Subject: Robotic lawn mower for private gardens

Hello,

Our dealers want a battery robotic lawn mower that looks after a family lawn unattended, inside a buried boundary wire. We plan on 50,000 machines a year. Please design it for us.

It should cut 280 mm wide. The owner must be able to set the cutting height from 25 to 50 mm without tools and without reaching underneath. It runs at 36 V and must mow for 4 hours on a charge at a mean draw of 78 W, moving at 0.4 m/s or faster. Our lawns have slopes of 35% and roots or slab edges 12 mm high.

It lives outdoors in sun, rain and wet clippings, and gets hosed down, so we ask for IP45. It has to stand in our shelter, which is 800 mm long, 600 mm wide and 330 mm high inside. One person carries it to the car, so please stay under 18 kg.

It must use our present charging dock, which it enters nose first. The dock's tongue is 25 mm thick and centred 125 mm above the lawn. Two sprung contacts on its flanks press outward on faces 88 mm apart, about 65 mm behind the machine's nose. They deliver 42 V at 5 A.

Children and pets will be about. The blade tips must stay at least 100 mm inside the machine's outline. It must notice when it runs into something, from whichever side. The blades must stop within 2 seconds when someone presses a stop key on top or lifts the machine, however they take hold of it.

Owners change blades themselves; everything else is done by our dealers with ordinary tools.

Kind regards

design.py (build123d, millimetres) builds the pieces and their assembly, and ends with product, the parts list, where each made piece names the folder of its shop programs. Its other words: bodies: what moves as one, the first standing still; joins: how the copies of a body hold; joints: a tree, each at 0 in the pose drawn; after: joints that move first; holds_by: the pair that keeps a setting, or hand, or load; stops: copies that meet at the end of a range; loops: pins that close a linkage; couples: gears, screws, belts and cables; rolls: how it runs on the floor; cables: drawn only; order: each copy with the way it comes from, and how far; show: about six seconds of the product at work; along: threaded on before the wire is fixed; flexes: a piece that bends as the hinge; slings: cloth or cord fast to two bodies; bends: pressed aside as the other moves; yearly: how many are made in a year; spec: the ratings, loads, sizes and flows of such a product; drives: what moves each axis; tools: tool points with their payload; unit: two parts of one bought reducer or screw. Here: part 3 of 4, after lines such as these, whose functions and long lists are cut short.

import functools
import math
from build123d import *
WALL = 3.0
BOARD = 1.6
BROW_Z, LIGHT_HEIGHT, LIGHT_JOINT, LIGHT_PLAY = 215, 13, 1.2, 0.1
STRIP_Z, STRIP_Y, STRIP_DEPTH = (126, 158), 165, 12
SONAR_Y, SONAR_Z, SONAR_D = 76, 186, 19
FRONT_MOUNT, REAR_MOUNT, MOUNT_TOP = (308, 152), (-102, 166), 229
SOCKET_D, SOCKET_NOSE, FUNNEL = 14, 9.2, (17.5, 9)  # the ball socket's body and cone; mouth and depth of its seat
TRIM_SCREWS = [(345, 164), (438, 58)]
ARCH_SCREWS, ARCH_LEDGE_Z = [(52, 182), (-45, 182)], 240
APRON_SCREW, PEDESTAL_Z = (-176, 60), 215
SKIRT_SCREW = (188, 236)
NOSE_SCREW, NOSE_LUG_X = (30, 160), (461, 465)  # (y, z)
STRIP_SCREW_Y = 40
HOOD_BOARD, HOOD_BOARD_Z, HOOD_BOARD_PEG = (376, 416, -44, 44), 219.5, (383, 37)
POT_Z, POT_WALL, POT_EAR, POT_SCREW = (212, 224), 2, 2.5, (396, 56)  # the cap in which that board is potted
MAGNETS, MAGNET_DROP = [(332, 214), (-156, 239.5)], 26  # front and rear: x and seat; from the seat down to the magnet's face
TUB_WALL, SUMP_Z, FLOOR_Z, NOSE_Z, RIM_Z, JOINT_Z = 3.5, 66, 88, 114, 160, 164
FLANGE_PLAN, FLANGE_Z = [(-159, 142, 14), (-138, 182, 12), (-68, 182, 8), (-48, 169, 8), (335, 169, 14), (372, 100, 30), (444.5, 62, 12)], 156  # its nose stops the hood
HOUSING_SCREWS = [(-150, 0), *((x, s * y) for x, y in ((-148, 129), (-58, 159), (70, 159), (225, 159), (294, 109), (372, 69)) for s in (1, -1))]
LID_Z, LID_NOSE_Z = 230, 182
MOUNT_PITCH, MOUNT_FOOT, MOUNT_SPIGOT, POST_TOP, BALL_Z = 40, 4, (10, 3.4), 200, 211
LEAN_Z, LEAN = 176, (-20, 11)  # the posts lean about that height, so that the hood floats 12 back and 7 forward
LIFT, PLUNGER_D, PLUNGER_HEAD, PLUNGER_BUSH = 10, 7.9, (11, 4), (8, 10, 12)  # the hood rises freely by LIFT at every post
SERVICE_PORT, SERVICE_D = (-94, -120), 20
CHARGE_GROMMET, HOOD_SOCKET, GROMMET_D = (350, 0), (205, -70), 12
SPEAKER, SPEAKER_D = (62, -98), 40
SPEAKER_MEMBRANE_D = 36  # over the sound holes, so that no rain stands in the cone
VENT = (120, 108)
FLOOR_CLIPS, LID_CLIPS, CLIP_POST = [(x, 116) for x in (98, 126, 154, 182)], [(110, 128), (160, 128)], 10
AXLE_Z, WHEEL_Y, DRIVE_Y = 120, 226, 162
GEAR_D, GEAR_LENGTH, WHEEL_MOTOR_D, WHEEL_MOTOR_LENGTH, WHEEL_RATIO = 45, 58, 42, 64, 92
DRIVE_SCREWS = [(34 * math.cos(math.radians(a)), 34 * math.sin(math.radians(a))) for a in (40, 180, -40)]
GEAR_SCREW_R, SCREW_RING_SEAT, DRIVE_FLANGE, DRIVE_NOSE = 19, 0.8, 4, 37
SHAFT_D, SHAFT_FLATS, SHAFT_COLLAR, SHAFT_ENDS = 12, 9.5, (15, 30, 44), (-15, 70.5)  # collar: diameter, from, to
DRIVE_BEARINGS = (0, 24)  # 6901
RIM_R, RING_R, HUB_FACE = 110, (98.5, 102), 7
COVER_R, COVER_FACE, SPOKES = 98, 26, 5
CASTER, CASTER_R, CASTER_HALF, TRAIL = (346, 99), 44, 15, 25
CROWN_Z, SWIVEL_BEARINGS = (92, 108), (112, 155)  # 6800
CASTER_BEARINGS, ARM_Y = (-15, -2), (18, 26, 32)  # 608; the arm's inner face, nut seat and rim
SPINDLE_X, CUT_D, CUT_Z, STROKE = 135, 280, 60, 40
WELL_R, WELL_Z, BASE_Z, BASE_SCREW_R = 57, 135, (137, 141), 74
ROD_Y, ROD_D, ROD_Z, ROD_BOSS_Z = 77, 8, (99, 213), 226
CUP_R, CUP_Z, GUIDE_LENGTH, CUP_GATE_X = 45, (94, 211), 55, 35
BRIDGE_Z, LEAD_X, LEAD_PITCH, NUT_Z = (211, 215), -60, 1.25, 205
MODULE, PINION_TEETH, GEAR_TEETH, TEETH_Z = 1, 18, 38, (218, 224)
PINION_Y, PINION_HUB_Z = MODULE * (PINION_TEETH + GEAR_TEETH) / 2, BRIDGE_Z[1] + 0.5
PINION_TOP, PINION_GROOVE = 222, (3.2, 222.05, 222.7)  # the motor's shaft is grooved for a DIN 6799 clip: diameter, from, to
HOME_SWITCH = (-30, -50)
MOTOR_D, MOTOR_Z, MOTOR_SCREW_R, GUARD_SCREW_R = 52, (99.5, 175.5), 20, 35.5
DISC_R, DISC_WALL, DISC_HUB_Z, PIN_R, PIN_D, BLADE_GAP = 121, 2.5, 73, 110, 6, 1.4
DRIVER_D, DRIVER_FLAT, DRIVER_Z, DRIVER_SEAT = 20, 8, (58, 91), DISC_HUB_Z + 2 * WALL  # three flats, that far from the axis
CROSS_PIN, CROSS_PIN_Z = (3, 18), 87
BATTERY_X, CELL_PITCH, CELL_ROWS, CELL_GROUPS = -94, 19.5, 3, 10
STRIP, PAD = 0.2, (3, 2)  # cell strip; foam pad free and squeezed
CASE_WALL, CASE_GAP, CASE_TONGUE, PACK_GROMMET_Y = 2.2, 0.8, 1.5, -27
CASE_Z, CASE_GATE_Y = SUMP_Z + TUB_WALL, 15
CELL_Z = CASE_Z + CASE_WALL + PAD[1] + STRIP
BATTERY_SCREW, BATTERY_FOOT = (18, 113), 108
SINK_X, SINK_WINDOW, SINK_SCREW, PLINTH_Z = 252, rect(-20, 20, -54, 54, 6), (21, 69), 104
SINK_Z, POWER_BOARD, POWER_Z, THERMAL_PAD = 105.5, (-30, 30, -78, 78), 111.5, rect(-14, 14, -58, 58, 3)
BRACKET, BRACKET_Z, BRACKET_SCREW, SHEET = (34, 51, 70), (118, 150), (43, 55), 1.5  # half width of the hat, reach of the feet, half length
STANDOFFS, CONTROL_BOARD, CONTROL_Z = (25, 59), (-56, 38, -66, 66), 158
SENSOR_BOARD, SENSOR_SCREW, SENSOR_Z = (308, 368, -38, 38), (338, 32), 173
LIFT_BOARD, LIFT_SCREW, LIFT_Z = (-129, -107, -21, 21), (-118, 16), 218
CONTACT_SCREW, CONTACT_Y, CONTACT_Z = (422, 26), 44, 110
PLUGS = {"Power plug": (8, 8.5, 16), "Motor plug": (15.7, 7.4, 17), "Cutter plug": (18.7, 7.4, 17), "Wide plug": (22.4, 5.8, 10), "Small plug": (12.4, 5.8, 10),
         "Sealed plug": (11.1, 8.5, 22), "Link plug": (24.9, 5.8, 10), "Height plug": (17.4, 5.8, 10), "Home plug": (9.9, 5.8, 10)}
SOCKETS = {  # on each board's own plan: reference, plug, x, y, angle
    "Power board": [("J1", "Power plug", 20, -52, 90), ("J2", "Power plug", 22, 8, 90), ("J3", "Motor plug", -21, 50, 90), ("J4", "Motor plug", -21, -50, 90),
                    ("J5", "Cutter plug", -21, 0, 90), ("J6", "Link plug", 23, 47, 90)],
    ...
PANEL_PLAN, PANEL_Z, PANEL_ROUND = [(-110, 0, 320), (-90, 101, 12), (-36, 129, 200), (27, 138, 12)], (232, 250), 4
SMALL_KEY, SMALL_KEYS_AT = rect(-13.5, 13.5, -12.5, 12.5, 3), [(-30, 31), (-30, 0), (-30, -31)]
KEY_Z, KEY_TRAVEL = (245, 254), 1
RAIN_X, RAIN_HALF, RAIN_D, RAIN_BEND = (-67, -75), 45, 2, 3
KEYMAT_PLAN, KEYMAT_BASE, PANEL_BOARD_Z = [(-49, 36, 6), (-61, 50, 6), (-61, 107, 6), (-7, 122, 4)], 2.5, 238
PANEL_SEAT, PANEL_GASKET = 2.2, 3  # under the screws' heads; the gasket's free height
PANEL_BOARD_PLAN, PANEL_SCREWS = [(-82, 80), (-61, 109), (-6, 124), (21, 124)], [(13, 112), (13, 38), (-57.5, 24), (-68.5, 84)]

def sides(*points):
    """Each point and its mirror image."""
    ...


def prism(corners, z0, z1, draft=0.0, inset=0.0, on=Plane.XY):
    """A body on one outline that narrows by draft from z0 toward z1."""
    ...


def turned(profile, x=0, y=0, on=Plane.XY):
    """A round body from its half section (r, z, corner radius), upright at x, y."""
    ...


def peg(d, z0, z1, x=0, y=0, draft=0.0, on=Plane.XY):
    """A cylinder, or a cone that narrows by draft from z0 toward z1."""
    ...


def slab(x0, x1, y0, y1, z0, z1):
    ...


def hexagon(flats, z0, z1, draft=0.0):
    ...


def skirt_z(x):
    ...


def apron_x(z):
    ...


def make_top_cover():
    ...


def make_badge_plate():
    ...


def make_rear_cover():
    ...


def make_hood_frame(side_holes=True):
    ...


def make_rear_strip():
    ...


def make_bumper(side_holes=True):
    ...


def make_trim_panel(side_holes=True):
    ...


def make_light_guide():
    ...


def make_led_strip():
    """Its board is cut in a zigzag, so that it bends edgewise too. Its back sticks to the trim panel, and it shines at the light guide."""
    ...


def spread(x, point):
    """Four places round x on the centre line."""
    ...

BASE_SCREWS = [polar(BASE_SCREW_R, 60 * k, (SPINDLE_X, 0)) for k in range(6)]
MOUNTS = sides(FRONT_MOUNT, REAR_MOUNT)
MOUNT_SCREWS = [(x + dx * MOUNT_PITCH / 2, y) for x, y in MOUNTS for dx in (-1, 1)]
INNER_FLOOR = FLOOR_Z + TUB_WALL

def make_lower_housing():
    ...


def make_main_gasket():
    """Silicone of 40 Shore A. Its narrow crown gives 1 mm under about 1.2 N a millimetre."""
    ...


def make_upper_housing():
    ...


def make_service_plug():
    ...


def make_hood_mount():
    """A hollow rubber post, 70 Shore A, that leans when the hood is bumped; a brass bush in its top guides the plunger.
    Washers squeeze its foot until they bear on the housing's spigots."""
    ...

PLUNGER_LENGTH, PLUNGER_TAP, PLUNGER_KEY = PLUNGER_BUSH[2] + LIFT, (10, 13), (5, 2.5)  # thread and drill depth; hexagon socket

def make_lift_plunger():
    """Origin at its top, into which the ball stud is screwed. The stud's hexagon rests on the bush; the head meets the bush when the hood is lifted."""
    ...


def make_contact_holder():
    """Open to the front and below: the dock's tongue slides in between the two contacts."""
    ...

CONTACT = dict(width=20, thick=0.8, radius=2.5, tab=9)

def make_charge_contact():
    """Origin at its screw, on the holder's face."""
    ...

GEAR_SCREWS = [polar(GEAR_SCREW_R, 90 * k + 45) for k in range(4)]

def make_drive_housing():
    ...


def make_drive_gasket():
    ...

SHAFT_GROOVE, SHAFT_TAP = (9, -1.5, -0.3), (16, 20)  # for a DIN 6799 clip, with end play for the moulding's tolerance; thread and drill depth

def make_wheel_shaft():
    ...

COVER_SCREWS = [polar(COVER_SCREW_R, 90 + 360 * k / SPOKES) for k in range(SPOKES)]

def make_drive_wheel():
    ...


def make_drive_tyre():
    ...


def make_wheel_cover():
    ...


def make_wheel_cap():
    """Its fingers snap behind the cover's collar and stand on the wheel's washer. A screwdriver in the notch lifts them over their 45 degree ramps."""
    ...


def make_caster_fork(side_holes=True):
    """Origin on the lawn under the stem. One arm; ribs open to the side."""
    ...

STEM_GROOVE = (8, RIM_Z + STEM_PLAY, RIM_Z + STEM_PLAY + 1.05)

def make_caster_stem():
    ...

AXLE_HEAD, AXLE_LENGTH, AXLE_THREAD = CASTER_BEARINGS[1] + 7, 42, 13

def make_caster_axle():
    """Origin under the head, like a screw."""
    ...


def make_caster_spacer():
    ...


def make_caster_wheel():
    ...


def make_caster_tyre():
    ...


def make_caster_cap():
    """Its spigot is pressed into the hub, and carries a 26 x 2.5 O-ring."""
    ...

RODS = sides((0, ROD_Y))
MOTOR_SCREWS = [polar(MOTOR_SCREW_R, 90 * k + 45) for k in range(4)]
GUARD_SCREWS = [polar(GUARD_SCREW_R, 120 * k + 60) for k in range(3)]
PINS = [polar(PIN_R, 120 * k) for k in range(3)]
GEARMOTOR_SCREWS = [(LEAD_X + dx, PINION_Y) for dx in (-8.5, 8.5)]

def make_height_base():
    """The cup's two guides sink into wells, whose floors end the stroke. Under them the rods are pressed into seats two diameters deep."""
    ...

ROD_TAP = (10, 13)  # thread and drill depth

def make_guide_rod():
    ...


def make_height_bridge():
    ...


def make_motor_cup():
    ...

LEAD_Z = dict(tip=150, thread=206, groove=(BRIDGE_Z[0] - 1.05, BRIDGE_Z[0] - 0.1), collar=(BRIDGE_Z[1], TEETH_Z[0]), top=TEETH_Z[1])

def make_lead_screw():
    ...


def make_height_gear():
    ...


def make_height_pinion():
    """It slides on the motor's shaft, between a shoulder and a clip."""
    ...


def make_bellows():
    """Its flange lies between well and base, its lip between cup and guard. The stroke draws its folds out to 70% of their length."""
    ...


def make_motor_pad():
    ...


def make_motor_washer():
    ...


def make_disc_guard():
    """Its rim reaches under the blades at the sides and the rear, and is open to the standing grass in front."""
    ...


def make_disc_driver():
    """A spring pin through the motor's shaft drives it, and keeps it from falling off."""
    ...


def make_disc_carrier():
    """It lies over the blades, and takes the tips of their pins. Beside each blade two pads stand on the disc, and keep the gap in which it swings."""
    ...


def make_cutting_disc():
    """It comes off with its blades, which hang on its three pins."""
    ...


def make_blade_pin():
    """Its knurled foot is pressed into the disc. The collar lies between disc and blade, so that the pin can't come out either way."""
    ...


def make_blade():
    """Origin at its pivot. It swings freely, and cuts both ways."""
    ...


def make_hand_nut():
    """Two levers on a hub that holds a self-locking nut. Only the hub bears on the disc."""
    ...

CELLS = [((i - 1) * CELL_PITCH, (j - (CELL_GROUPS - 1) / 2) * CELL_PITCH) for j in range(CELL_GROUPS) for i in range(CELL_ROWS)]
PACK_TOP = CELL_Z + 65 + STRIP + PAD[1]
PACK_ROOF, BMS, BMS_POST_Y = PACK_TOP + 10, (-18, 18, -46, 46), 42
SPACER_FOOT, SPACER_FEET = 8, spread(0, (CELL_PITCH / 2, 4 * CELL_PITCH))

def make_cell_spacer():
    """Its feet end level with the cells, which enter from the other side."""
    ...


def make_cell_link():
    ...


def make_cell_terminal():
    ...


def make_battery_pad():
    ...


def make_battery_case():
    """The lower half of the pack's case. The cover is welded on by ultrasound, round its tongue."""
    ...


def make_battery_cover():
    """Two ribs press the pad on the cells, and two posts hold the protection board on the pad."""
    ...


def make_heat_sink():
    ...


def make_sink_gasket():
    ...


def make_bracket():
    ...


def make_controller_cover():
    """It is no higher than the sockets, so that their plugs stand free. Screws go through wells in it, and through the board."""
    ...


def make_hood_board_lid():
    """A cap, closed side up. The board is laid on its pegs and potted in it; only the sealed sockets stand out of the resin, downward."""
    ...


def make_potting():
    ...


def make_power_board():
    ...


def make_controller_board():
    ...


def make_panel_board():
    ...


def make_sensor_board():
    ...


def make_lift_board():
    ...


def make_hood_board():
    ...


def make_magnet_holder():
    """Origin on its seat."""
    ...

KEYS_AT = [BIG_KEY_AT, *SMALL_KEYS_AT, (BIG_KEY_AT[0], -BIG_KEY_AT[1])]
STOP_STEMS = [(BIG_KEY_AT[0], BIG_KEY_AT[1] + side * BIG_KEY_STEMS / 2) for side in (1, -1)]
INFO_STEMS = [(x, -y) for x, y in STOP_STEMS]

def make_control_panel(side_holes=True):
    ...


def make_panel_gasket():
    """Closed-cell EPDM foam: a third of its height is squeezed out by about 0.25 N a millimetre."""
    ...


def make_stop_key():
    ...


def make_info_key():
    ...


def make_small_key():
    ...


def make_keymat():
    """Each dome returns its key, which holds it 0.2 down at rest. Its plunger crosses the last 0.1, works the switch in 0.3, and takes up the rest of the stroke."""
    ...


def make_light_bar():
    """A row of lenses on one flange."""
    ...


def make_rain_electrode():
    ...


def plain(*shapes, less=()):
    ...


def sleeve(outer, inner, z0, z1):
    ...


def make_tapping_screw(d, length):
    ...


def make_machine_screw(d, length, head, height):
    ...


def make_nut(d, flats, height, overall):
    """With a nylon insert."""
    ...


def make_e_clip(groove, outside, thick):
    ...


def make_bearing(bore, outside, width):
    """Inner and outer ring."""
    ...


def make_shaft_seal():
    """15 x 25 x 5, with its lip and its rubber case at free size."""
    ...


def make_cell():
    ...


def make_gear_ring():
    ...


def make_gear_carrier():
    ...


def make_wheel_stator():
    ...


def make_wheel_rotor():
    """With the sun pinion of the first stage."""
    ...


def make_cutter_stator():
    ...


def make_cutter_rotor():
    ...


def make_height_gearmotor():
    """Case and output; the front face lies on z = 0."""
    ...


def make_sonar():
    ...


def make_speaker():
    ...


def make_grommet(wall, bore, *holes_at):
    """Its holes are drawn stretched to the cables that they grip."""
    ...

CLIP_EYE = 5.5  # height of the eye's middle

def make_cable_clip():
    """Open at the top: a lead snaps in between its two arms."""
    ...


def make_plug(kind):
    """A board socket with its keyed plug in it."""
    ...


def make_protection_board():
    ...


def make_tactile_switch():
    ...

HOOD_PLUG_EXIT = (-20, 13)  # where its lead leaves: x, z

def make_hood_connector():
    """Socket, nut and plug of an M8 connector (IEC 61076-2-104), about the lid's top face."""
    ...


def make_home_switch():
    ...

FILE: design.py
def make_standoff():
    return plain(peg(4.2, 0, CONTROL_Z - BRACKET_Z[1]), less=[peg(3, -1, 9)])


def make_ball_joint():
    """Stud and socket, about the ball's centre."""
    neck, top = POST_TOP - BALL_Z, MOUNT_TOP - BALL_Z
    stud = plain(peg(6, neck - 9, neck), hexagon(10, neck, neck + 2.2), peg(5, neck + 2, 0), turned([(0, -5), (5, -5, 4.9), (5, 5, 4.9), (0, 5)]))
    cone = FUNNEL[1] * (SOCKET_D - SOCKET_NOSE) / (FUNNEL[0] - SOCKET_NOSE)
    return stud, plain(turned([(0, -3.2), (SOCKET_D / 2, -3.2), (SOCKET_D / 2, top - cone), (SOCKET_NOSE / 2, top), (0, top)]),
                       less=[turned([(0, -4), (4.2, -4), (4.2, -3), (5.1, -1.4), (5.1, 1.4), (3.7, 3.7), (1.4, 5.1), (0, 5.1)]), peg(6, top - 11, top + 1)])


def make_cross_pin():
    """Drawn as it sits, with its slit nearly shut."""
    d, length = CROSS_PIN
    return plain(peg(d + 0.04, -length / 2, length / 2), less=[peg(0.6 * d, -length, length), slab(-0.1, 0.1, 0, d, -length, length)])


# Places
def upright(points, z, angle=0):
    return [Location((x, y, z), (0, 0, angle)) for x, y in points]


def inverted(points, z):
    return [Location((x, y, z), (180, 0, 0)) for x, y in points]


def within(frames, places):
    return [frame * place for frame in frames for place in places]


def lifted(frames, *heights):
    return within(frames, [Location((0, 0, z)) for z in heights])


DRIVES = [Location((0, s * DRIVE_Y, AXLE_Z), (-90 * s, 0, 0)) for s in (1, -1)]
WHEELS = [Location((0, s * WHEEL_Y, AXLE_Z), (-90 * s, 0, 0)) for s in (1, -1)]
SWIVELS = upright(sides(CASTER), 0)
CASTER_WHEELS = within(SWIVELS, [Location((-TRAIL, 0, CASTER_R), (90, 0, 0))])
SPINDLE, BATTERY, SINK = (Location((x, 0, 0)) for x in (SPINDLE_X, BATTERY_X, SINK_X))
FORWARD, BACKWARD = (0, -90, 0), (0, 90, 0)  # the way a screw points
MAGNET_SEATS = [Location((x, 0, z)) for x, z in MAGNETS]
HOOD_CONNECTOR = Location((*HOOD_SOCKET, LID_Z))
SONAR_X = 455.5
BOARDS = {"Power board": Location((SINK_X, 0, POWER_Z)), "Controller board": Location((0, 0, CONTROL_Z)),
          "Panel board": Location((0, 0, PANEL_BOARD_Z - BOARD)),
          "Sensor board": Location((0, 0, SENSOR_Z - 1), (180, 0, 0)), "Lift board": Location((0, 0, LIFT_Z), (180, 0, 0)),
          "Hood board": Location((0, 0, HOOD_BOARD_Z), (180, 0, 0))}


def socket_place(name, x, y, angle):
    """The panel board has its sockets on the underside."""
    return BOARDS[name] * (Location((x, y, 0), (180, 0, angle)) if name == "Panel board" else Location((x, y, BOARD), (0, 0, angle)))


def plug_places(kind):
    return [socket_place(name, *place) for name, sockets in SOCKETS.items() for _, plug, *place in sockets if plug == kind]


def plugs_on(name):
    """The copies of the plugs on one board."""
    every = [(board_name, plug) for board_name, sockets in SOCKETS.items() for _, plug, *_ in sockets]
    return [f"{plug}-{sum(p == plug for _, p in every[:k + 1])}" for k, (board_name, plug) in enumerate(every) if board_name == name]


def plug_top(name, ref):
    plug, *place = next(socket[1:] for socket in SOCKETS[name] if socket[0] == ref)
    return tuple((socket_place(name, *place) * Location((0, 0, PLUGS[plug][2]))).position)


def copies(places, piece):
    return [place * piece for place in places]


if __name__ == "__main__":
    p6x25, p5x16, p5x20, p4x12, p3x8 = (make_tapping_screw(*size) for size in ((6, 25), (5, 16), (5, 20), (4, 12), (3, 8)))
    m3x8, m3x10, m4x10, m5x12, m6x12 = (make_machine_screw(*size)
                                        for size in ((3, 8, 5.6, 2.4), (3, 10, 5.6, 2.4), (4, 10, 8, 3.1), (5, 12, 9.5, 3.7), (6, 12, 12, 4.6)))
    drive_bearing, swivel_bearing, caster_bearing = make_bearing(12, 24, 6), make_bearing(10, 19, 5), make_bearing(8, 22, 7)
    (height_case, height_output), (ball_stud, ball_socket) = make_height_gearmotor(), make_ball_joint()
    hood_socket, socket_nut, hood_plug = make_hood_connector()
    here, home = Location(), [SPINDLE]
    assembly = Compound(children=[
        here * make_lower_housing(),  # Lower housing-1
        here * make_main_gasket(),  # Main gasket-1
        here * make_upper_housing(),  # Upper housing-1
        *copies(upright(HOUSING_SCREWS, JOINT_Z + WALL), p6x25),  # Housing screw
        Location((*SERVICE_PORT, SUMP_Z)) * make_service_plug(),  # Service plug-1
        Location((*CHARGE_GROMMET, NOSE_Z)) * make_grommet(TUB_WALL, 2.5, -2, 2),  # Floor grommet-1
        HOOD_CONNECTOR * hood_socket,  # Hood socket-1
        HOOD_CONNECTOR * socket_nut,  # Socket nut-1
        HOOD_CONNECTOR * hood_plug,  # Hood plug-1
        *copies(upright(sides(*FLOOR_CLIPS), INNER_FLOOR + CLIP_POST) + inverted(sides(*LID_CLIPS), LID_Z - WALL - CLIP_POST), make_cable_clip()),  # Cable holder
        *copies(upright(sides(VENT), LID_Z), plain(peg(14, 0, 0.5))),  # Vent
        Location((*SPEAKER, LID_Z - WALL)) * make_speaker(),  # Loudspeaker-1
        Location((*SPEAKER, LID_Z)) * plain(peg(SPEAKER_MEMBRANE_D, 0, 0.5)),  # Speaker membrane-1
        here * make_contact_holder(),  # Contact holder-1
        *copies([Location((x, y, FLANGE_Z - WALL), (0, 0, 90 - math.copysign(90, y))) for x, y in sides(CONTACT_SCREW)], make_charge_contact()),  # Charge contact
        *copies(inverted(sides(CONTACT_SCREW), FLANGE_Z - WALL - CONTACT["thick"]), p6x25),  # Contact screw

        *copies(DRIVES, make_drive_housing()),  # Drive housing
        *copies(DRIVES, make_drive_gasket()),  # Drive gasket
        *copies(within(DRIVES, upright(DRIVE_SCREWS, DRIVE_FLANGE)), p5x20),  # Drive screw
        *copies(DRIVES, make_gear_ring()),  # Gear ring
        *copies(DRIVES, make_gear_carrier()),  # Gear carrier
        *copies(DRIVES, make_wheel_stator()),  # Wheel stator
        *copies(DRIVES, make_wheel_rotor()),  # Wheel rotor
        *copies(within(DRIVES, upright(GEAR_SCREWS, DRIVE_FLANGE)), m3x10),  # Gear screw
        *copies(within(DRIVES, upright(GEAR_SCREWS, SCREW_RING_SEAT / 2)), plain(Solid.make_torus(2, 0.5))),  # Gear screw O-ring
        *copies(lifted(DRIVES, *DRIVE_BEARINGS), drive_bearing[0]),  # Drive bearing inner ring
        *copies(lifted(DRIVES, *DRIVE_BEARINGS), drive_bearing[1]),  # Drive bearing outer ring
        *copies(lifted(DRIVES, DRIVE_NOSE - 5.5), make_shaft_seal()),  # Shaft seal
        *copies(DRIVES, make_wheel_shaft()),  # Wheel shaft
        *copies(lifted(DRIVES, SHAFT_GROOVE[1] + 0.05), make_e_clip(9, 18.5, 1.1)),  # Shaft clip
        *copies(WHEELS, make_drive_wheel()),  # Drive wheel
        *copies(WHEELS, make_drive_tyre()),  # Drive tyre
        *copies(WHEELS, make_wheel_cover()),  # Wheel cover
        *copies(within(WHEELS, inverted(COVER_SCREWS, HUB_FACE - WALL)), p4x12),  # Cover screw
        *copies(WHEELS, sleeve(30, 6.4, HUB_FACE, HUB_FACE + 1.25)),  # Wheel washer
        *copies(lifted(WHEELS, HUB_FACE + 1.25), m6x12),  # Wheel screw
        *copies(WHEELS, make_wheel_cap()),  # Wheel cap

        *copies(lifted(SWIVELS, *SWIVEL_BEARINGS), swivel_bearing[0]),  # Swivel bearing inner ring
        *copies(lifted(SWIVELS, *SWIVEL_BEARINGS), swivel_bearing[1]),  # Swivel bearing outer ring
        *copies(SWIVELS, make_caster_stem()),  # Caster stem
        *copies(lifted(SWIVELS, STEM_GROOVE[1] + 0.03), make_e_clip(8, 16, 1)),  # Stem clip
        *copies(SWIVELS, make_caster_fork()),  # Caster fork
        *copies(lifted(CASTER_WHEELS, AXLE_HEAD), make_caster_axle()),  # Caster axle
        *copies(within(CASTER_WHEELS, inverted([(0, 0)], -ARM_Y[1])), make_nut(8, 13, 6.8, 9.2)),  # Axle nut
        *copies(CASTER_WHEELS, make_caster_spacer()),  # Caster spacer
        *copies(lifted(CASTER_WHEELS, *CASTER_BEARINGS), caster_bearing[0]),  # Caster bearing inner ring
        *copies(lifted(CASTER_WHEELS, *CASTER_BEARINGS), caster_bearing[1]),  # Caster bearing outer ring
        *copies(CASTER_WHEELS, make_caster_wheel()),  # Caster wheel
        *copies(CASTER_WHEELS, make_caster_tyre()),  # Caster tyre
        *copies(CASTER_WHEELS, make_caster_cap()),  # Caster cap
        *copies(lifted(CASTER_WHEELS, 12.5), plain(Solid.make_torus(14.25, 1.25))),  # Caster O-ring

        SPINDLE * make_height_base(),  # Height base-1
        *copies(upright(BASE_SCREWS, BASE_Z[1]), p6x25),  # Base screw
        *copies(within(home, upright(RODS, ROD_Z[0])), make_guide_rod()),  # Guide rod
        *copies(within(home, inverted(RODS, ROD_Z[0] - WALL) + upright(RODS, ROD_Z[1] + 3.5)), m4x10),  # Rod screw
        SPINDLE * make_height_bridge(),  # Height bridge-1
        SPINDLE * Location((LEAD_X, PINION_Y, BRIDGE_Z[0])) * height_case,  # Height gearmotor-1
        SPINDLE * Location((LEAD_X, PINION_Y, BRIDGE_Z[0]), (0, 0, -90 + 180 / PINION_TEETH)) * height_output,  # Height gearmotor shaft-1
        *copies(within(home, upright(GEARMOTOR_SCREWS, BRIDGE_Z[1])), m3x8),  # Gearmotor screw
        SPINDLE * Location((LEAD_X, PINION_Y, 0), (0, 0, -90 + 180 / PINION_TEETH)) * make_height_pinion(),  # Height pinion-1
        SPINDLE * Location((LEAD_X, PINION_Y, PINION_GROOVE[1] + 0.03), (0, 0, -90)) * make_e_clip(3.2, 7, 0.6),  # Height pinion clip-1
        SPINDLE * Location((LEAD_X, 0, 0), (0, 0, 90)) * make_height_gear(),  # Height gear-1
        SPINDLE * Location((LEAD_X, 0, 0)) * make_lead_screw(),  # Lead screw-1
        SPINDLE * Location((LEAD_X, 0, LEAD_Z["groove"][0] + 0.03)) * make_e_clip(7, 14, 0.9),  # Lead screw clip-1
        SPINDLE * Location((LEAD_X, 0, NUT_Z)) * sleeve(9, 8, -10, 0),  # Lead nut-1
        SPINDLE * Location((*HOME_SWITCH, BRIDGE_Z[1])) * make_home_switch(),  # Home switch-1
        SPINDLE * Location((*HOME_SWITCH, CUP_Z[1] - 3.5)) * plain(peg(6, 0, 3)),  # Home magnet-1
        SPINDLE * make_motor_cup(),  # Motor cup-1
        *copies(within(home, upright(RODS, CUP_Z[1] - GUIDE_LENGTH) + upright(RODS, CUP_Z[1] - 8)), sleeve(10.08, 8.06, 0, 8)),  # Guide bush
        SPINDLE * make_bellows(),  # Bellows-1
        SPINDLE * make_cutter_stator(),  # Cutter stator-1
        SPINDLE * make_cutter_rotor(),  # Cutter rotor-1
        SPINDLE * make_motor_pad(),  # Motor pad-1
        SPINDLE * make_motor_washer(),  # Motor washer-1
        *copies(within(home, inverted(MOTOR_SCREWS, CUP_Z[0] - 1.5)), m5x12),  # Motor screw
        SPINDLE * make_disc_guard(),  # Disc guard-1
        *copies(within(home, inverted(GUARD_SCREWS, CUP_Z[0] - WALL)), p6x25),  # Guard screw
        SPINDLE * make_disc_driver(),  # Disc driver-1
        SPINDLE * Location((0, 0, CROSS_PIN_Z), BACKWARD) * make_cross_pin(),  # Cross pin-1
        SPINDLE * make_disc_carrier(),  # Disc carrier-1
        SPINDLE * make_cutting_disc(),  # Cutting disc-1

        *copies(within(home, upright(PINS, 0)), make_blade_pin()),  # Blade pin
        *copies([SPINDLE * Location((*pin, CUT_Z), (0, 0, 120 * k)) for k, pin in enumerate(PINS)], make_blade()),  # Blade
        SPINDLE * make_hand_nut(),  # Hand nut-1
        SPINDLE * Location((0, 0, DISC_HUB_Z - WALL), (180, 0, 0)) * make_nut(10, 16, 8.4, 11.4),  # Disc lock nut-1

        *copies([BATTERY * (Location((x, y, CELL_Z)) if k // CELL_ROWS % 2 else Location((x, y, CELL_Z + 65), (180, 0, 0))) for k, (x, y) in enumerate(CELLS)], make_cell()),  # Cell
        *copies(within([BATTERY], upright([(0, 0)], CELL_Z + SPACER_FOOT) + inverted([(0, 0)], CELL_Z + 65 - SPACER_FOOT)), make_cell_spacer()),  # Cell spacer
        *copies([BATTERY * Location((0, (k - 4) * CELL_PITCH, CELL_Z + 65 if k % 2 else CELL_Z - STRIP)) for k in range(CELL_GROUPS - 1)], make_cell_link()),  # Cell link
        *copies(within([BATTERY], upright(sides((0, CELLS[-1][1])), CELL_Z + 65)), make_cell_terminal()),  # Cell terminal
        *copies(lifted([BATTERY], CASE_Z + CASE_WALL, PACK_TOP - PAD[0]), make_battery_pad()),  # Battery pad
        BATTERY * make_battery_case(),  # Battery case-1
        BATTERY * make_battery_cover(),  # Battery cover-1
        BATTERY * Location((0, PACK_GROMMET_Y, PACK_ROOF)) * make_grommet(CASE_WALL, 6, 0),  # Pack grommet-1
        *copies(upright(spread(BATTERY_X, BATTERY_SCREW), BATTERY_FOOT + WALL), p6x25),  # Battery screw
        BATTERY * Location((0, 0, PACK_TOP)) * make_protection_board(),  # Protection board-1
        SINK * make_sink_gasket(),  # Sink gasket-1
        SINK * make_heat_sink(),  # Heat sink-1
        SINK * plain(prism(THERMAL_PAD, SINK_Z + WALL, POWER_Z + 0.3)),  # Thermal pad-1
        BOARDS["Power board"] * make_power_board(),  # Power board-1
        *copies(upright(spread(SINK_X, SINK_SCREW), POWER_Z + BOARD), p5x20),  # Power board screw
        here * make_bracket(),  # Bracket-1
        *copies(upright(spread(0, BRACKET_SCREW), BRACKET_Z[0] + SHEET), p5x16),  # Bracket screw
        *copies(upright(spread(0, STANDOFFS), BRACKET_Z[1]), make_standoff()),  # Standoff
        BOARDS["Controller board"] * make_controller_board(),  # Controller board-1
        here * make_controller_cover(),  # Controller cover-1
        *copies(upright(spread(0, STANDOFFS), CONTROL_Z + BOARD + 2.5), m3x10),  # Controller screw
        BOARDS["Sensor board"] * make_sensor_board(),  # Sensor board-1
        *copies(inverted(sides(SENSOR_SCREW), SENSOR_Z - 1 - BOARD), p3x8),  # Sensor board screw
        BOARDS["Lift board"] * make_lift_board(),  # Lift board-1
        *copies(inverted(sides(LIFT_SCREW), LIFT_Z - BOARD), p3x8),  # Lift board screw
        *copies(plug_places("Power plug"), make_plug("Power plug")),  # Power plug
        *copies(plug_places("Motor plug"), make_plug("Motor plug")),  # Motor plug
        *copies(plug_places("Cutter plug"), make_plug("Cutter plug")),  # Cutter plug
        *copies(plug_places("Sealed plug"), make_plug("Sealed plug")),  # Sealed plug
        *copies(plug_places("Wide plug"), make_plug("Wide plug")),  # Wide plug
        *copies(plug_places("Small plug"), make_plug("Small plug")),  # Small plug
        *copies(plug_places("Link plug"), make_plug("Link plug")),  # Link plug
        *copies(plug_places("Height plug"), make_plug("Height plug")),  # Height plug
        *copies(plug_places("Home plug"), make_plug("Home plug")),  # Home plug

        here * make_control_panel(),  # Control panel-1
        here * make_panel_gasket(),  # Panel gasket-1
        BOARDS["Panel board"] * make_panel_board(),  # Panel board-1
        *copies(inverted(sides(*PANEL_SCREWS), PANEL_BOARD_Z - BOARD - PANEL_SEAT), p4x12),  # Panel screw
        *copies(upright(STOP_STEMS, PANEL_BOARD_Z), make_tactile_switch()),  # Stop switch
        *copies(upright(SMALL_KEYS_AT + INFO_STEMS, PANEL_BOARD_Z), make_tactile_switch()),  # Key switch
        here * make_keymat(),  # Keymat-1
        here * make_stop_key(),  # Stop key-1
        *copies(upright(SMALL_KEYS_AT, 0), make_small_key()),  # Small key
        here * make_info_key(),  # Info key-1
        here * make_light_bar(),  # Light bar-1
        *copies(upright([(x, 0) for x in RAIN_X], 0), make_rain_electrode()),  # Rain electrode

        *copies(upright(MOUNTS, POST_TOP), make_hood_mount()),  # Hood mount
        *copies(upright(MOUNT_SCREWS, RIM_Z + MOUNT_SPIGOT[1]), sleeve(15, 5.3, 0, 1.2)),  # Mount washer
        *copies(upright(MOUNT_SCREWS, RIM_Z + MOUNT_SPIGOT[1] + 1.2), p5x16),  # Mount screw
        *copies(upright(MOUNTS, POST_TOP), sleeve(PLUNGER_BUSH[1], PLUNGER_BUSH[0], -PLUNGER_BUSH[2], 0)),  # Mount insert
        *copies(upright(MOUNTS, POST_TOP), make_lift_plunger()),  # Lift plunger
        *copies(upright(MOUNTS, BALL_Z), ball_stud),  # Ball stud
        *copies(upright(MOUNTS, BALL_Z), ball_socket),  # Ball socket
        *copies(upright(MOUNTS, MOUNT_TOP + WALL), m6x12),  # Locking screw
        here * make_top_cover(),  # Top cover-1
        here * make_badge_plate(),  # Badge plate-1
        here * make_rear_cover(),  # Rear cover-1
        here * make_hood_frame(),  # Hood frame-1
        *copies(inverted(sides(*ARCH_SCREWS), ARCH_LEDGE_Z - WALL) + inverted(sides(APRON_SCREW), PEDESTAL_Z - WALL), p5x16),  # Frame screw
        here * make_rear_strip(),  # Rear strip-1
        *copies([Location((apron_x(sum(STRIP_Z) / 2 + 3) + WALL, y, sum(STRIP_Z) / 2), BACKWARD) for y in (STRIP_SCREW_Y, -STRIP_SCREW_Y)], p4x12),  # Strip screw
        here * make_bumper(),  # Bumper-1
        *copies(inverted(sides(SKIRT_SCREW), skirt_z(SKIRT_SCREW[0] - 2)), p5x16),  # Skirt screw
        *copies([Location((NOSE_LUG_X[0], s * NOSE_SCREW[0], NOSE_SCREW[1]), FORWARD) for s in (1, -1)], p5x16),  # Nose screw
        here * make_trim_panel(),  # Trim panel-1
        *copies(inverted(sides(*TRIM_SCREWS), BROW_Z - LIGHT_HEIGHT - WALL), p5x16),  # Trim screw
        here * make_light_guide(),  # Light guide-1
        here * make_led_strip(),  # LED strip-1
        *copies([Location((SONAR_X, s * SONAR_Y, SONAR_Z), BACKWARD) for s in (1, -1)], make_sonar()),  # Ultrasonic unit
        BOARDS["Hood board"] * make_hood_board(),  # Hood board-1
        here * make_hood_board_lid(),  # Hood board lid-1
        here * make_potting(),  # Potting-1
        *copies(inverted(sides(POT_SCREW), POT_Z[0]), p5x16),  # Hood board screw
        *copies(MAGNET_SEATS, make_magnet_holder()),  # Magnet holder
        *copies(within(MAGNET_SEATS, inverted([(0, 0)], -2.5)), p5x16),  # Magnet screw
        *copies(lifted(MAGNET_SEATS, -MAGNET_DROP), plain(peg(20, 0, 6))),  # Bump magnet
    ])


def n(piece, *numbers):
    return [f"{piece}-{k}" for k in numbers]


def first(piece, count):
    return n(piece, *range(1, count + 1))


def share(piece, unit, count):
    """The copies of a piece that belong to one of several like units, counted from 1."""
    return n(piece, *range((unit - 1) * count + 1, unit * count + 1))


def bearing(name, k):
    return [f"{name} bearing inner ring-{k}", f"{name} bearing outer ring-{k}"]


def made(name, material, finish, **words):
    return {name: {"folder": name.lower().replace(" ", "_"), "material": material, "finish": finish, **words}}


def bought(names, what, finish=None, **words):
    return {name: {"bought": what, **({"finish": finish} if finish else {}), **words} for name in names.split(", ")}


def thread(d, pitch, start, end, male=False):
    return {"male": male, "d": d, "pitch": pitch, "from": list(start), "to": list(end)}


def put(what, way=None, travel=None, **words):
    return {"put": [what] if isinstance(what, str) else what, **({"from": list(way), "travel": travel} if way else {}), **words}


def group(name, *steps):
    return {"group": name, "steps": list(steps)}


def lay(d, *corners, bodies=("chassis",), finish="black rubber"):
    """A cable along corners, bent at 3.3 diameters. The last of bodies holds all corners that are left."""
    points, through = [Vector(c) for c in corners], []
    for k, point in enumerate(points):
        body = bodies[min(k, len(bodies) - 1)]
        a, b = ((points[j + 1] - points[j]).normalized() for j in (max(k - 1, 0), min(k, len(points) - 2)))
        back = 3.3 * d * math.tan(math.radians(a.get_angle(b)) / 2)
        for spot, way in ((point - a * back, a), (point + b * back, b))[:2 if back > 0.01 else 1]:
            through.append([body, [round(v, 1) for v in spot], [round(v, 3) for v in way]])
    return {"d": d, "finish": finish, "through": through}


def over(point, z):
    return (*point[:2], z)


UP, DOWN, AHEAD, ASTERN, LEFT, RIGHT = (0, 0, 1), (0, 0, -1), (1, 0, 0), (-1, 0, 0), (0, 1, 0), (0, -1, 0)
HANDS = [(1, "left", 1), (2, "right", -1)]
GREY, MATT, BLACK, KEY_GREY = "#686b70 plastic", "#2d2e30 plastic", "#18191b plastic", "#46484b plastic"
WHEEL_DRIVE = "planetary gear motor 45 mm, brushless 36 V 30 W, 92:1, with Hall sensors and end lead"
CUTTER = "brushless motor 52 mm, 36 V 100 W, with Hall sensors, winding thermistor and cross-drilled shaft"
HEIGHT_DRIVE = "gear motor 25 mm, 12 V 4 W, 0.1 N m at 200 rpm, with encoder and grooved shaft"
BALL_JOINT = "in-line ball joint M6, 10 mm ball, with friction cup and tapered shank"
KEYS = {"stop key": "Stop key-1", "unlock key": "Small key-1", "start key": "Small key-2", "dock key": "Small key-3", "info key": "Info key-1"}


def drive_steps(k, name, s):
    out, inward = (0, s, 0), (0, -s, 0)
    return [group(f"{name} shaft", put(f"Wheel shaft-{k}"), put(bearing("Drive", 2 * k), inward, 50)),
            group(f"{name} drive", put(f"Drive housing-{k}"), put(bearing("Drive", 2 * k - 1), inward, 15), put(f"@{name} shaft", out, 60),
                  put(f"Shaft clip-{k}", ASTERN, 55), put(f"Shaft seal-{k}", out, 45), put(share("Gear screw O-ring", k, 4), inward, 20),
                  put(n("Gear ring", k) + n("Gear carrier", k) + n("Wheel stator", k) + n("Wheel rotor", k), inward, 25),
                  put(share("Gear screw", k, 4), out, 45), put(f"Drive gasket-{k}", inward, 130)),
            put(f"@{name} drive", out, 150), put(share("Drive screw", k, 3), out, 30)]


def wheel_steps(k, name, s):
    out, inward = (0, s, 0), (0, -s, 0)
    return [group(f"{name} wheel", put(f"Drive wheel-{k}"), put(f"Drive tyre-{k}", in_place="poured"), put(f"Wheel cover-{k}", out, 25),
                  put(share("Cover screw", k, SPOKES), inward, 35)),
            put(f"@{name} wheel", out, 40), put(f"Wheel washer-{k}", out, 30), put(f"Wheel screw-{k}", out, 40), put(f"Wheel cap-{k}", out, 25)]


def caster_steps(k, name, s):
    return [put(bearing("Swivel", 2 * k - 1), DOWN, 15), put(bearing("Swivel", 2 * k), UP, 15),
            group(f"{name} caster wheel", put(f"Caster wheel-{k}"), put(f"Caster tyre-{k}", in_place="poured"), put(bearing("Caster", 2 * k - 1), LEFT, 15),
                  put(f"Caster spacer-{k}", RIGHT, 30),
                  put(bearing("Caster", 2 * k), RIGHT, 25)),
            group(f"{name} caster", put(f"Caster fork-{k}"), put(f"Caster stem-{k}", UP, 20), put(f"@{name} caster wheel", RIGHT, 45),
                  put(f"Caster axle-{k}", RIGHT, 60), put(f"Axle nut-{k}", LEFT, 20),
                  put(f"Caster O-ring-{k}", RIGHT, 10), put(f"Caster cap-{k}", RIGHT, 15)),
            put(f"@{name} caster", DOWN, 60), put(f"Stem clip-{k}", ASTERN, 14)]


def board_steps(name, way, *more):
    return group(name.lower(), put(f"{name}-1"), put(plugs_on(name), way, 10), *more)


def mount_steps(k):
    return [group(f"mount {k}", put(f"Mount insert-{k}"), put(f"Hood mount-{k}", in_place="poured"), put(f"Lift plunger-{k}", DOWN, 45),
                  put([f"Ball stud-{k}", f"Ball socket-{k}"], UP, 15)), put(f"@mount {k}", UP, 20)]


def hood_at(lean=0, front=0, rear=0):
    return {"hood float": lean, "front lift": front, "rear lift": rear}


def hood_rest(*names):
    return {name: 0 for name in names}


EYE_Z, LID_EYE_Z = INNER_FLOOR + CLIP_POST + CLIP_EYE, LID_Z - WALL - CLIP_POST - CLIP_EYE
INNER_LANE, OUTER_LANE, LID_LANE = FLOOR_CLIPS[0][1] - 3.5, FLOOR_CLIPS[0][1] + 3.5, LID_CLIPS[0][1]
PACK_LEAD_Z, MOTOR_END_Y = PACK_TOP + 6.5, DRIVE_Y - GEAR_LENGTH - WHEEL_MOTOR_LENGTH
HOOD_PLUG_Z = LID_Z + HOOD_PLUG_EXIT[1]
LEANS, LIFTS = ("hood float", "post 2", "post 3", "post 4"), ("front lift", "lift 2", "rear lift", "lift 4")
SWITCHES = first("Stop switch", len(STOP_STEMS)) + first("Key switch", len(SMALL_KEYS_AT + INFO_STEMS))
power, control, panel, hood = (functools.partial(plug_top, name) for name in ("Power board", "Controller board", "Panel board", "Hood board"))

product = {
    "name": "Robotic lawn mower, 280 mm cut",
    "yearly": 50000,
    # Machine screws and ball studs, but not the hood's locking screws, are bought with a locking patch, which their names leave out
    # Each plug is drawn in one with its socket, and it is the socket that is soldered
    "pieces": {
        **made("Lower housing", "PP-GF30", BLACK), **made("Upper housing", "PC-ABS", BLACK), **made("Main gasket", "silicone", "#b9bcc0 rubber"),
        **made("Service plug", "TPE", "black rubber"),
        **made("Contact holder", "PA6-GF30", BLACK), **made("Charge contact", "phosphor bronze", "nickel"),
        **made("Drive housing", "PA6-GF30", BLACK), **made("Drive gasket", "rubber EPDM", "black rubber"),
        **made("Wheel shaft", "alloy steel 42CrMo4", "zinc steel", threads=[thread(6, 1, (0, 0, SHAFT_ENDS[1]), (0, 0, SHAFT_ENDS[1] - SHAFT_TAP[0]))]),
        **made("Drive wheel", "PP-GF30", "#ee7a1e plastic"), **made("Drive tyre", "TPE", "black rubber"), **made("Wheel cover", "ASA", "#55585c plastic"),
        **made("Wheel cap", "ASA", "#55585c plastic"),
        **made("Caster fork", "PA6-GF30", BLACK), **made("Caster stem", "stainless steel 304", "stainless steel"),
        **made("Caster spacer", "stainless steel 304", "stainless steel"),
        **made("Caster axle", "bolt steel 23MnB4", "zinc steel", threads=[thread(8, 1.25, (0, 0, AXLE_THREAD - AXLE_LENGTH), (0, 0, -AXLE_LENGTH), True)]),
        **made("Caster wheel", "PP", MATT), **made("Caster tyre", "TPE", "black rubber"), **made("Caster cap", "PP", MATT),
        **made("Height base", "PA6-GF30", MATT), **made("Height bridge", "PA6-GF30", MATT), **made("Motor cup", "PA6-GF30", "#8a8d90 plastic"),
        **made("Guide rod", "stainless steel 304", "stainless steel",
               threads=[thread(4, 0.7, (0, 0, z), (0, 0, abs(z - ROD_TAP[0]))) for z in (0, ROD_Z[1] - ROD_Z[0])]),
        **made("Lead screw", "stainless steel 304", "stainless steel", threads=[thread(8, LEAD_PITCH, (0, 0, LEAD_Z["thread"]), (0, 0, LEAD_Z["tip"]), True)]),
        **made("Height gear", "PA6", "#d8d0b8 plastic"), **made("Height pinion", "acetal (POM)", "white plastic"),
        **made("Bellows", "rubber EPDM", "black rubber"),
        **made("Motor pad", "rubber EPDM", "black rubber"), **made("Motor washer", "galvanised steel DX51D", "zinc steel"),
        **made("Disc guard", "PP-GF30", BLACK),
        **made("Disc driver", "free-cutting steel 11SMnPb30", "zinc steel",
               threads=[thread(10, 1.5, (0, 0, DISC_HUB_Z - 2.5), (0, 0, DRIVER_Z[0]), True)]),
        **made("Disc carrier", "PA6-GF30", MATT), **made("Cutting disc", "PA6-GF30", MATT), **made("Blade pin", "stainless steel 304", "stainless steel"),
        **made("Blade", "stainless steel 420", "stainless steel"), **made("Hand nut", "PA6-GF30", KEY_GREY),
        **made("Cell spacer", "PC-ABS V0", BLACK), **made("Cell link", "steel DC01", "nickel"), **made("Cell terminal", "steel DC01", "nickel"),
        **made("Battery pad", "foam", "dark grey foam"), **made("Battery case", "PC-ABS V0", KEY_GREY),
        **made("Battery cover", "PC-ABS V0", KEY_GREY),
        **made("Heat sink", "aluminium A380", "aluminium"), **made("Sink gasket", "rubber EPDM", "black rubber"),
        **made("Bracket", "galvanised steel DX51D", "zinc steel"), **made("Controller cover", "PP", "clear"),
        **{key: value for name in BOARDS for key, value in made(name, "FR4", "green").items()},
        **made("Control panel", "PC", "#36383b plastic"), **made("Panel gasket", "foam", "black foam"), **made("Keymat", "silicone", "#b9bcc0 rubber"),
        **made("Stop key", "PC", "#e5432b plastic"), **made("Small key", "PC", KEY_GREY), **made("Info key", "PC", KEY_GREY),
        **made("Light bar", "PC", "white plastic"), **made("Rain electrode", "brass C260", "nickel"),
        **made("Hood mount", "rubber NR", "black rubber"), **made("Top cover", "ASA", GREY), **made("Rear cover", "ASA", GREY),
        **made("Badge plate", "ASA", "#ee7a1e plastic"),
        **made("Hood frame", "PP", MATT), **made("Rear strip", "PP", MATT), **made("Bumper", "PP", MATT), **made("Trim panel", "ASA", BLACK),
        **made("Light guide", "PC", "#5fe03c plastic"),
        **made("Lift plunger", "stainless steel 304", "stainless steel", threads=[thread(6, 1, (0, 0, 0), (0, 0, -PLUNGER_TAP[0]))]),
        **made("Hood board lid", "PC", BLACK), **made("Magnet holder", "PC-ABS", BLACK),
        **bought("Housing screw, Contact screw, Base screw, Guard screw, Battery screw", "TAPPING 6x25"),
        **bought("Drive screw, Power board screw", "TAPPING 5x20"),
        **bought("Bracket screw, Mount screw, Frame screw, Skirt screw, Nose screw, Trim screw, Hood board screw, Magnet screw", "TAPPING 5x16"),
        **bought("Cover screw, Panel screw, Strip screw", "TAPPING 4x12"), **bought("Sensor board screw, Lift board screw", "TAPPING 3x8"),
        **bought("Gear screw, Controller screw", "ISO7045 M3x10"), **bought("Gearmotor screw", "ISO7045 M3x8"), **bought("Rod screw", "ISO7045 M4x10"),
        **bought("Motor screw", "ISO7045 M5x12"),
        **bought("Wheel screw, Locking screw", "ISO7045 M6x12", "stainless steel"), **bought("Axle nut", "ISO7040 M8"),
        **bought("Disc lock nut", "ISO7040 M10"), **bought("Cross pin", "slotted spring pin 3 x 18, ISO 8752", "stainless steel", material="steel"),
        **bought("Wheel washer", "washer 6.4 x 30 x 1.25", "zinc steel", material="steel"),
        **bought("Mount washer", "washer 5.3 x 15 x 1.2, ISO 7093", "zinc steel", material="steel"), **bought("Shaft clip", "DIN6799 9"),
        **bought("Stem clip", "DIN6799 8"), **bought("Lead screw clip", "DIN6799 7"), **bought("Height pinion clip", "DIN6799 3.2"),
        **bought("Lead nut", "INSERT M8x10"), **bought("Standoff", "STANDOFF M3x8"),
        **bought("Mount insert", "plain brass bush 8 x 10 x 12", "brass", material="brass C260"),
        **bought("Caster O-ring", "ORING 26x2.5"), **bought("Gear screw O-ring", "ORING 3x1"),
        **bought("Drive bearing inner ring, Drive bearing outer ring", "sealed ball bearing 6901-2RS", "steel", material="steel"),
        **bought("Swivel bearing inner ring, Swivel bearing outer ring", "sealed ball bearing 6800-2RS", "steel", material="steel"),
        **bought("Caster bearing inner ring, Caster bearing outer ring", "sealed ball bearing 608-2RS", "steel", material="steel"),
        **bought("Guide bush", "polymer plain bush 8 x 10 x 8", "#d9c36a plastic", material="acetal (POM)"),
        **bought("Shaft seal", "NBR shaft seal 15 x 25 x 5", "black rubber", material="rubber NBR"),
        **bought("Floor grommet", "EPDM sealing grommet 12, for two wires 2.5", "black rubber", material="rubber EPDM"),
        **bought("Pack grommet", "EPDM sealing grommet 12, for one cable 6", "black rubber", material="rubber EPDM"),
        **bought("Hood socket", "M8 panel socket, 4 poles, 3 A, IP67, rear mounting with O-ring", "nickel", grams=9,
                 threads=[thread(12, 1, (0, 0, -1), (0, 0, 4), True), thread(8, 1, (0, 0, 4), (0, 0, 10), True)]),
        **bought("Socket nut", "panel nut M12 x 1", "nickel", material="brass C260", threads=[thread(12, 1, (0, 0, 0), (0, 0, 3))]),
        **bought("Hood plug", "M8 angled plug, 4 poles, 3 A, IP67, moulded on its lead", "black plastic", grams=6, threads=[thread(8, 1, (0, 0, 4), (0, 0, 10))]),
        **bought("Potting", "soft polyurethane potting resin", "black rubber", material="TPU"),
        **bought("Stop switch", "sealed tactile switch 6 x 6 x 3.5, normally closed, 0.3 travel", "black plastic", grams=0.3),
        **bought("Key switch", "sealed tactile switch 6 x 6 x 3.5, normally open, 0.3 travel", "black plastic", grams=0.3),
        **bought("Cable holder", "screw-in wire saddle, open, for leads 4 to 6", "white plastic", material="PA6-GF30", threads=[thread(4, -1.8, (0, 0, 0), (0, 0, -8), True)]),
        **bought("Vent", "self-adhesive membrane vent 14 mm, IP67", "white plastic", material="PET"),
        **bought("Speaker membrane", "self-adhesive acoustic membrane 36 mm, IP67", "black plastic", material="PET"),
        **bought("Thermal pad", "silicone thermal pad 116 x 28", "#7fa6c9 rubber", material="silicone"), **bought("Home magnet", "MAGNET 6x3"),
        **bought("Bump magnet", "MAGNET 20x6"),
        **bought("Cell", "lithium-ion cell 18650, 3.6 V 3.5 Ah, with bare ends for spot welding", "#5f86d6 plastic", material="steel DC01", grams=48),
        **bought("Gear ring", WHEEL_DRIVE, "blackened steel", grams=290, threads=[thread(3, 0.5, (x, y, 0), (x, y, -8)) for x, y in GEAR_SCREWS]),
        **bought("Gear carrier", WHEEL_DRIVE, "steel", grams=230),
        **bought("Wheel stator", WHEEL_DRIVE, "aluminium", grams=330), **bought("Wheel rotor", WHEEL_DRIVE, "steel", grams=120),
        **bought("Cutter stator", CUTTER, "aluminium", grams=590,
                 threads=[thread(5, 0.8, (x, y, MOTOR_Z[0]), (x, y, MOTOR_Z[0] + 9)) for x, y in MOTOR_SCREWS]),
        **bought("Cutter rotor", CUTTER, "steel", grams=240),
        **bought("Height gearmotor", HEIGHT_DRIVE, "zinc steel", grams=90, threads=[thread(3, 0.5, (dx, 0, 0), (dx, 0, -6)) for dx in (-8.5, 8.5)]),
        **bought("Height gearmotor shaft", HEIGHT_DRIVE, "steel", grams=2),
        **bought("Ball stud", BALL_JOINT, "zinc steel", material="steel",
                 threads=[thread(6, 1, (0, 0, POST_TOP - BALL_Z), (0, 0, POST_TOP - BALL_Z - 9), True)]),
        **bought("Ball socket", BALL_JOINT, "zinc steel", material="steel",
                 threads=[thread(6, 1, (0, 0, MOUNT_TOP - BALL_Z), (0, 0, MOUNT_TOP - BALL_Z - 11))]),
        **bought("Protection board", "10S lithium protection board 15 A with fuse, balancing and thermistor", "green", grams=30),
        **bought("Home switch", "Hall switch 5 V", "black plastic", grams=2),
        **bought("Loudspeaker", "waterproof loudspeaker 40 mm, 8 ohm 2 W", "black plastic", grams=22),
        **bought("Ultrasonic unit", "ultrasonic parking sensor 19 mm, 12 V 0.2 W", MATT, grams=14),
        **bought("LED strip", "zigzag RGB LED strip 8 mm, bends edgewise, IP65, 12 V 4 W", "white plastic", material="TPU", grams=16),
        **bought("Power plug", "JST VH socket and plug, 2 poles, 10 A", "white plastic", grams=2),
        **bought("Motor plug", "Micro-Fit socket and plug, 8 poles, 8 A", "black plastic", grams=4),
        **bought("Cutter plug", "Micro-Fit socket and plug, 10 poles, 8 A", "black plastic", grams=5),
        **bought("Sealed plug", "JST JWPF socket and plug, 4 poles, 3 A, IPX7", "white plastic", grams=2),
        **bought("Wide plug", "JST XH socket and plug, 8 poles, 3 A", "white plastic", grams=2),
        **bought("Link plug", "JST XH socket and plug, 9 poles, 3 A", "white plastic", grams=2),
        **bought("Height plug", "JST XH socket and plug, 6 poles, 3 A", "white plastic", grams=1.5),
        **bought("Home plug", "JST XH socket and plug, 3 poles, 3 A", "white plastic", grams=1),
        **bought("Small plug", "JST XH socket and plug, 4 poles, 3 A", "white plastic", grams=1)},
    "bodies": {
        "chassis": [],
        **{f"{name} wheel": [f"{p}-{k}" for p in ("Wheel shaft", "Shaft clip", "Gear carrier", "Drive wheel", "Drive tyre", "Wheel cover", "Wheel cap",
            "Wheel washer", "Wheel screw")]
           + share("Drive bearing inner ring", k, 2) + share("Cover screw", k, SPOKES) for k, name, _ in HANDS},
        **{f"{name} rotor": n("Wheel rotor", k) for k, name, _ in HANDS},
        **{f"{name} fork": [f"{p}-{k}" for p in ("Caster fork", "Caster stem", "Stem clip", "Caster axle", "Axle nut", "Caster spacer")]
           + share("Swivel bearing inner ring", k, 2) + share("Caster bearing inner ring", k, 2) for k, name, _ in HANDS},
        **{f"{name} caster": [f"{p}-{k}" for p in ("Caster wheel", "Caster tyre", "Caster cap", "Caster O-ring")] + share("Caster bearing outer ring", k, 2)
           for k, name, _ in HANDS},
        "carrier": ["Motor cup-1", "Lead nut-1", "Home magnet-1", "Cutter stator-1", "Motor pad-1", "Motor washer-1", "Disc guard-1", *first("Guide bush", 4),
                    *first("Motor screw", 4), *first("Guard screw", 3)],
        "lead screw": ["Lead screw-1", "Height gear-1", "Lead screw clip-1"],
        "pinion": ["Height pinion-1", "Height gearmotor shaft-1", "Height pinion clip-1"],
        "disc": ["Cutter rotor-1", "Disc driver-1", "Cross pin-1", "Disc carrier-1", "Cutting disc-1", "Hand nut-1", "Disc lock nut-1", *first("Blade pin", 3)],
        **{f"blade {k}": n("Blade", k) for k in (1, 2, 3)},
        **{name: [copy] for name, copy in KEYS.items()},
        **{f"post {k}": n("Mount insert", k) for k in range(1, 5)},
        **{f"plunger {k}": [f"Lift plunger-{k}", f"Ball stud-{k}"] for k in range(1, 5)},
        "hood": [f"{p}-1" for p in ("Top cover", "Badge plate", "Rear cover", "Hood frame", "Rear strip", "Bumper", "Trim panel", "Light guide", "LED strip",
                                    "Hood board", "Hood board lid", "Potting")] + plugs_on("Hood board")
        + [c for p, count in (("Ball socket", 4), ("Locking screw", 4), ("Frame screw", 6), ("Strip screw", 2), ("Skirt screw", 2), ("Nose screw", 2),
                              ("Trim screw", 4), ("Ultrasonic unit", 2), ("Hood board screw", 2), ("Magnet holder", 2), ("Magnet screw", 2), ("Bump magnet", 2))
           for c in first(p, count)]},
    # Bearings lie between shoulders and clips; in the mouldings they sit on crush ribs.
    "joins": [
        *([c, "Lower housing-1", "press"] for c in ["Service plug-1", "Floor grommet-1", *first("Swivel bearing outer ring", 4)]),
        ["Pack grommet-1", "Battery cover-1", "press"], *([c, "Upper housing-1", "glue"] for c in ["Loudspeaker-1", "Speaker membrane-1", *first("Vent", 2)]),
        ["Battery pad-1", "Cell link-5", "glue"], ["Battery pad-2", "Cell link-4", "glue"], ["Protection board-1", "Battery pad-2", "glue"],
        ["Battery cover-1", "Battery case-1", "weld"],
        *(join for k, _, _ in HANDS for join in [
            *([c, f"Drive housing-{k}", "press"] for c in share("Drive bearing outer ring", k, 2) + n("Shaft seal", k)),
            *([c, f"Wheel shaft-{k}", "press"] for c in share("Drive bearing inner ring", k, 2)),
            [f"Drive tyre-{k}", f"Drive wheel-{k}", "overmould"], [f"Wheel cap-{k}", f"Wheel cover-{k}", "snap"],
            [f"Caster stem-{k}", f"Caster fork-{k}", "press"],
            *([c, f"Caster stem-{k}", "press"] for c in share("Swivel bearing inner ring", k, 2)),
            *([c, f"Caster wheel-{k}", "press"] for c in share("Caster bearing outer ring", k, 2) + n("Caster cap", k)),
            [f"Caster tyre-{k}", f"Caster wheel-{k}", "overmould"]]),
        *([c, "Motor cup-1", "press"] for c in ["Lead nut-1", *first("Guide bush", 4)]), ["Home magnet-1", "Motor cup-1", "glue"],
        ["Home switch-1", "Height bridge-1", "glue"], ["Height gear-1", "Lead screw-1", "press"],
        *([c, "Cutting disc-1", "press"] for c in first("Blade pin", 3)),
        ["Disc lock nut-1", "Hand nut-1", "press"], *(["Cross pin-1", c, "press"] for c in ("Disc driver-1", "Cutter rotor-1")),
        *([c, "Height base-1", "press"] for c in first("Guide rod", 2)),
        *([c, spacer, "glue"] for c in first("Cell", len(CELLS)) for spacer in first("Cell spacer", 2)),
        # resistance spot welds
        *([f"Cell link-{k}", c, "weld"] for k in range(1, CELL_GROUPS) for c in share("Cell", k, CELL_ROWS) + share("Cell", k + 1, CELL_ROWS)),
        *([f"Cell terminal-{k}", c, "weld"] for k, cells in ((1, CELL_GROUPS), (2, 1)) for c in share("Cell", cells, CELL_ROWS)),
        *([c, "Bracket-1", "press"] for c in first("Standoff", 4)), *([c, f"{name}-1", "solder"] for name in SOCKETS for c in plugs_on(name)),
        ["Light bar-1", "Control panel-1", "glue"], *([c, "Panel board-1", "solder"] for c in SWITCHES),
        *([c, *to] for c in first("Rain electrode", 2) for to in (("Panel board-1", "solder"), ("Control panel-1", "glue"))),
        *([f"Hood mount-{k}", f"Mount insert-{k}", "overmould"] for k in range(1, 5)), ["Badge plate-1", "Top cover-1", "glue"],
        ["LED strip-1", "Trim panel-1", "glue"], *(["Potting-1", c, "glue"] for c in ("Hood board-1", "Hood board lid-1")),
        *([c, "Trim panel-1", "glue"] for c in first("Ultrasonic unit", 2)), *([f"Bump magnet-{k}", f"Magnet holder-{k}", "glue"] for k in (1, 2))],
    "joints": [
        *({"name": f"{name} {part}", "type": "hinge", "on": "chassis", "moves": f"{name} {part}", "at": [0, s * y, AXLE_Z], "axis": LEFT}
          for _, name, s in HANDS for part, y in (("wheel", DRIVE_Y + 15), ("rotor", DRIVE_Y - GEAR_LENGTH - 30))),
        *({"name": f"{name} swivel", "type": "hinge", "on": "chassis", "moves": f"{name} fork", "at": [CASTER[0], s * CASTER[1], 136], "axis": UP}
          for _, name, s in HANDS),
        *({"name": f"{name} caster", "type": "hinge", "on": f"{name} fork", "moves": f"{name} caster", "at": [CASTER[0] - TRAIL, s * CASTER[1], CASTER_R],
           "axis": LEFT} for _, name, s in HANDS),
        {"name": "cutting height", "type": "slide", "on": "chassis", "moves": "carrier", "at": [SPINDLE_X, ROD_Y, CUP_Z[1] - GUIDE_LENGTH / 2], "axis": UP,
         "range": [-STROKE, 0]},
        {"name": "lead screw", "type": "hinge", "on": "chassis", "moves": "lead screw", "at": [SPINDLE_X + LEAD_X, 0, BRIDGE_Z[0] + 2], "axis": UP},
        {"name": "pinion", "type": "hinge", "on": "chassis", "moves": "pinion", "at": [SPINDLE_X + LEAD_X, PINION_Y, BRIDGE_Z[0]], "axis": UP},
        {"name": "disc", "type": "hinge", "on": "carrier", "moves": "disc", "at": [SPINDLE_X, 0, MOTOR_Z[0]], "axis": UP},
        *({"name": f"blade {k}", "type": "hinge", "on": "disc", "moves": f"blade {k}", "at": [SPINDLE_X + x, y, CUT_Z + 0.5], "axis": UP}
          for k, (x, y) in enumerate(PINS, 1)),
        *({"name": name, "type": "slide", "on": "chassis", "moves": name, "at": [*at, PANEL_Z[1] - 2], "axis": DOWN, "range": [0, KEY_TRAVEL],
           "holds_by": ["Keymat-1", KEYS[name]]} for name, at in zip(KEYS, KEYS_AT)),
        *({"name": name, "type": "hinge", "on": "chassis", "moves": f"post {k}", "at": [*at, LEAN_Z], "axis": LEFT, "range": list(LEAN),
           "flexes": f"Hood mount-{k}", "after": hood_rest("front lift", "rear lift")} for k, (name, at) in enumerate(zip(LEANS, MOUNTS), 1)),
        # A hand that lifts the hood anywhere draws the nearest plungers up; the hood's weight brings them down again.
        *({"name": name, "type": "slide", "on": f"post {k}", "moves": f"plunger {k}", "at": [*at, POST_TOP - PLUNGER_BUSH[2] / 2], "axis": UP, "range": [0, LIFT],
           "holds_by": "hand", "after": hood_rest("hood float", "rear lift" if at[0] > 0 else "front lift")}
          for k, (name, at) in enumerate(zip(LIFTS, MOUNTS), 1)),
        {"name": "hood", "type": "ball", "on": "plunger 1", "moves": "hood", "at": [*MOUNTS[0], BALL_Z], "axis": UP, "range": [LEAN[0] - 1, 1 - LEAN[0]],
         "after": hood_rest("front lift", "rear lift")}],
    "loops": [{"between": [f"plunger {k}", "hood"], "type": "ball", "at": [*at, BALL_Z], "axis": LEFT} for k, at in enumerate(MOUNTS[1:], 2)],
    "bends": [[f"Hood mount-{k}", f"{piece}-{k}"] for k in range(1, 5) for piece in ("Lift plunger", "Ball stud")],  # the plunger leans with its post
    "stops": [{"joint": "cutting height", "at": 0, "between": ["Motor cup-1", "Height bridge-1"]},
              {"joint": "cutting height", "at": -STROKE, "between": ["Motor cup-1", "Height base-1"]},
              *({"joint": name, "at": at, "between": [f"{piece}-{k}", f"Mount insert-{k}"]}
                for k, name in enumerate(LIFTS, 1) for at, piece in ((0, "Ball stud"), (LIFT, "Lift plunger"))),
              *({"joint": name, "at": 0, "between": [copy, "Control panel-1"]} for name, copy in KEYS.items())],
    "couples": [*({"follows": f"{name} rotor", "drive": f"{name} wheel", "ratio": WHEEL_RATIO, "between": [f"Wheel rotor-{k}", f"Gear carrier-{k}"],
                   "unit": True} for k, name, _ in HANDS),
                {"follows": "lead screw", "drive": "cutting height", "ratio": -360 / LEAD_PITCH, "between": ["Lead screw-1", "Lead nut-1"]},
                {"follows": "pinion", "drive": "lead screw", "ratio": -GEAR_TEETH / PINION_TEETH, "between": ["Height pinion-1", "Height gear-1"]}],
    "slings": [["Bellows-1", "chassis", "carrier"]],  # a rubber bellows, clamped to both
    "rolls": {"along": AHEAD, "wheels": [[f"{name} {joint}", f"{tyre}-{k}"] for k, name, _ in HANDS
                                         for joint, tyre in (("wheel", "Drive tyre"), ("caster", "Caster tyre"))]},
    "drives": [*({"joint": f"{name} wheel", "by": [f"Wheel stator-{k}", f"Wheel rotor-{k}"], "rated": 5, "peak": 10, "speed": 240} for k, name, _ in HANDS),
               {"joint": "disc", "by": ["Cutter stator-1", "Cutter rotor-1"], "rated": 0.4, "peak": 0.6, "speed": 14400},
               {"joint": "cutting height", "by": ["Height gearmotor-1", "Height gearmotor shaft-1"], "rated": 80, "peak": 120, "speed": 2}],
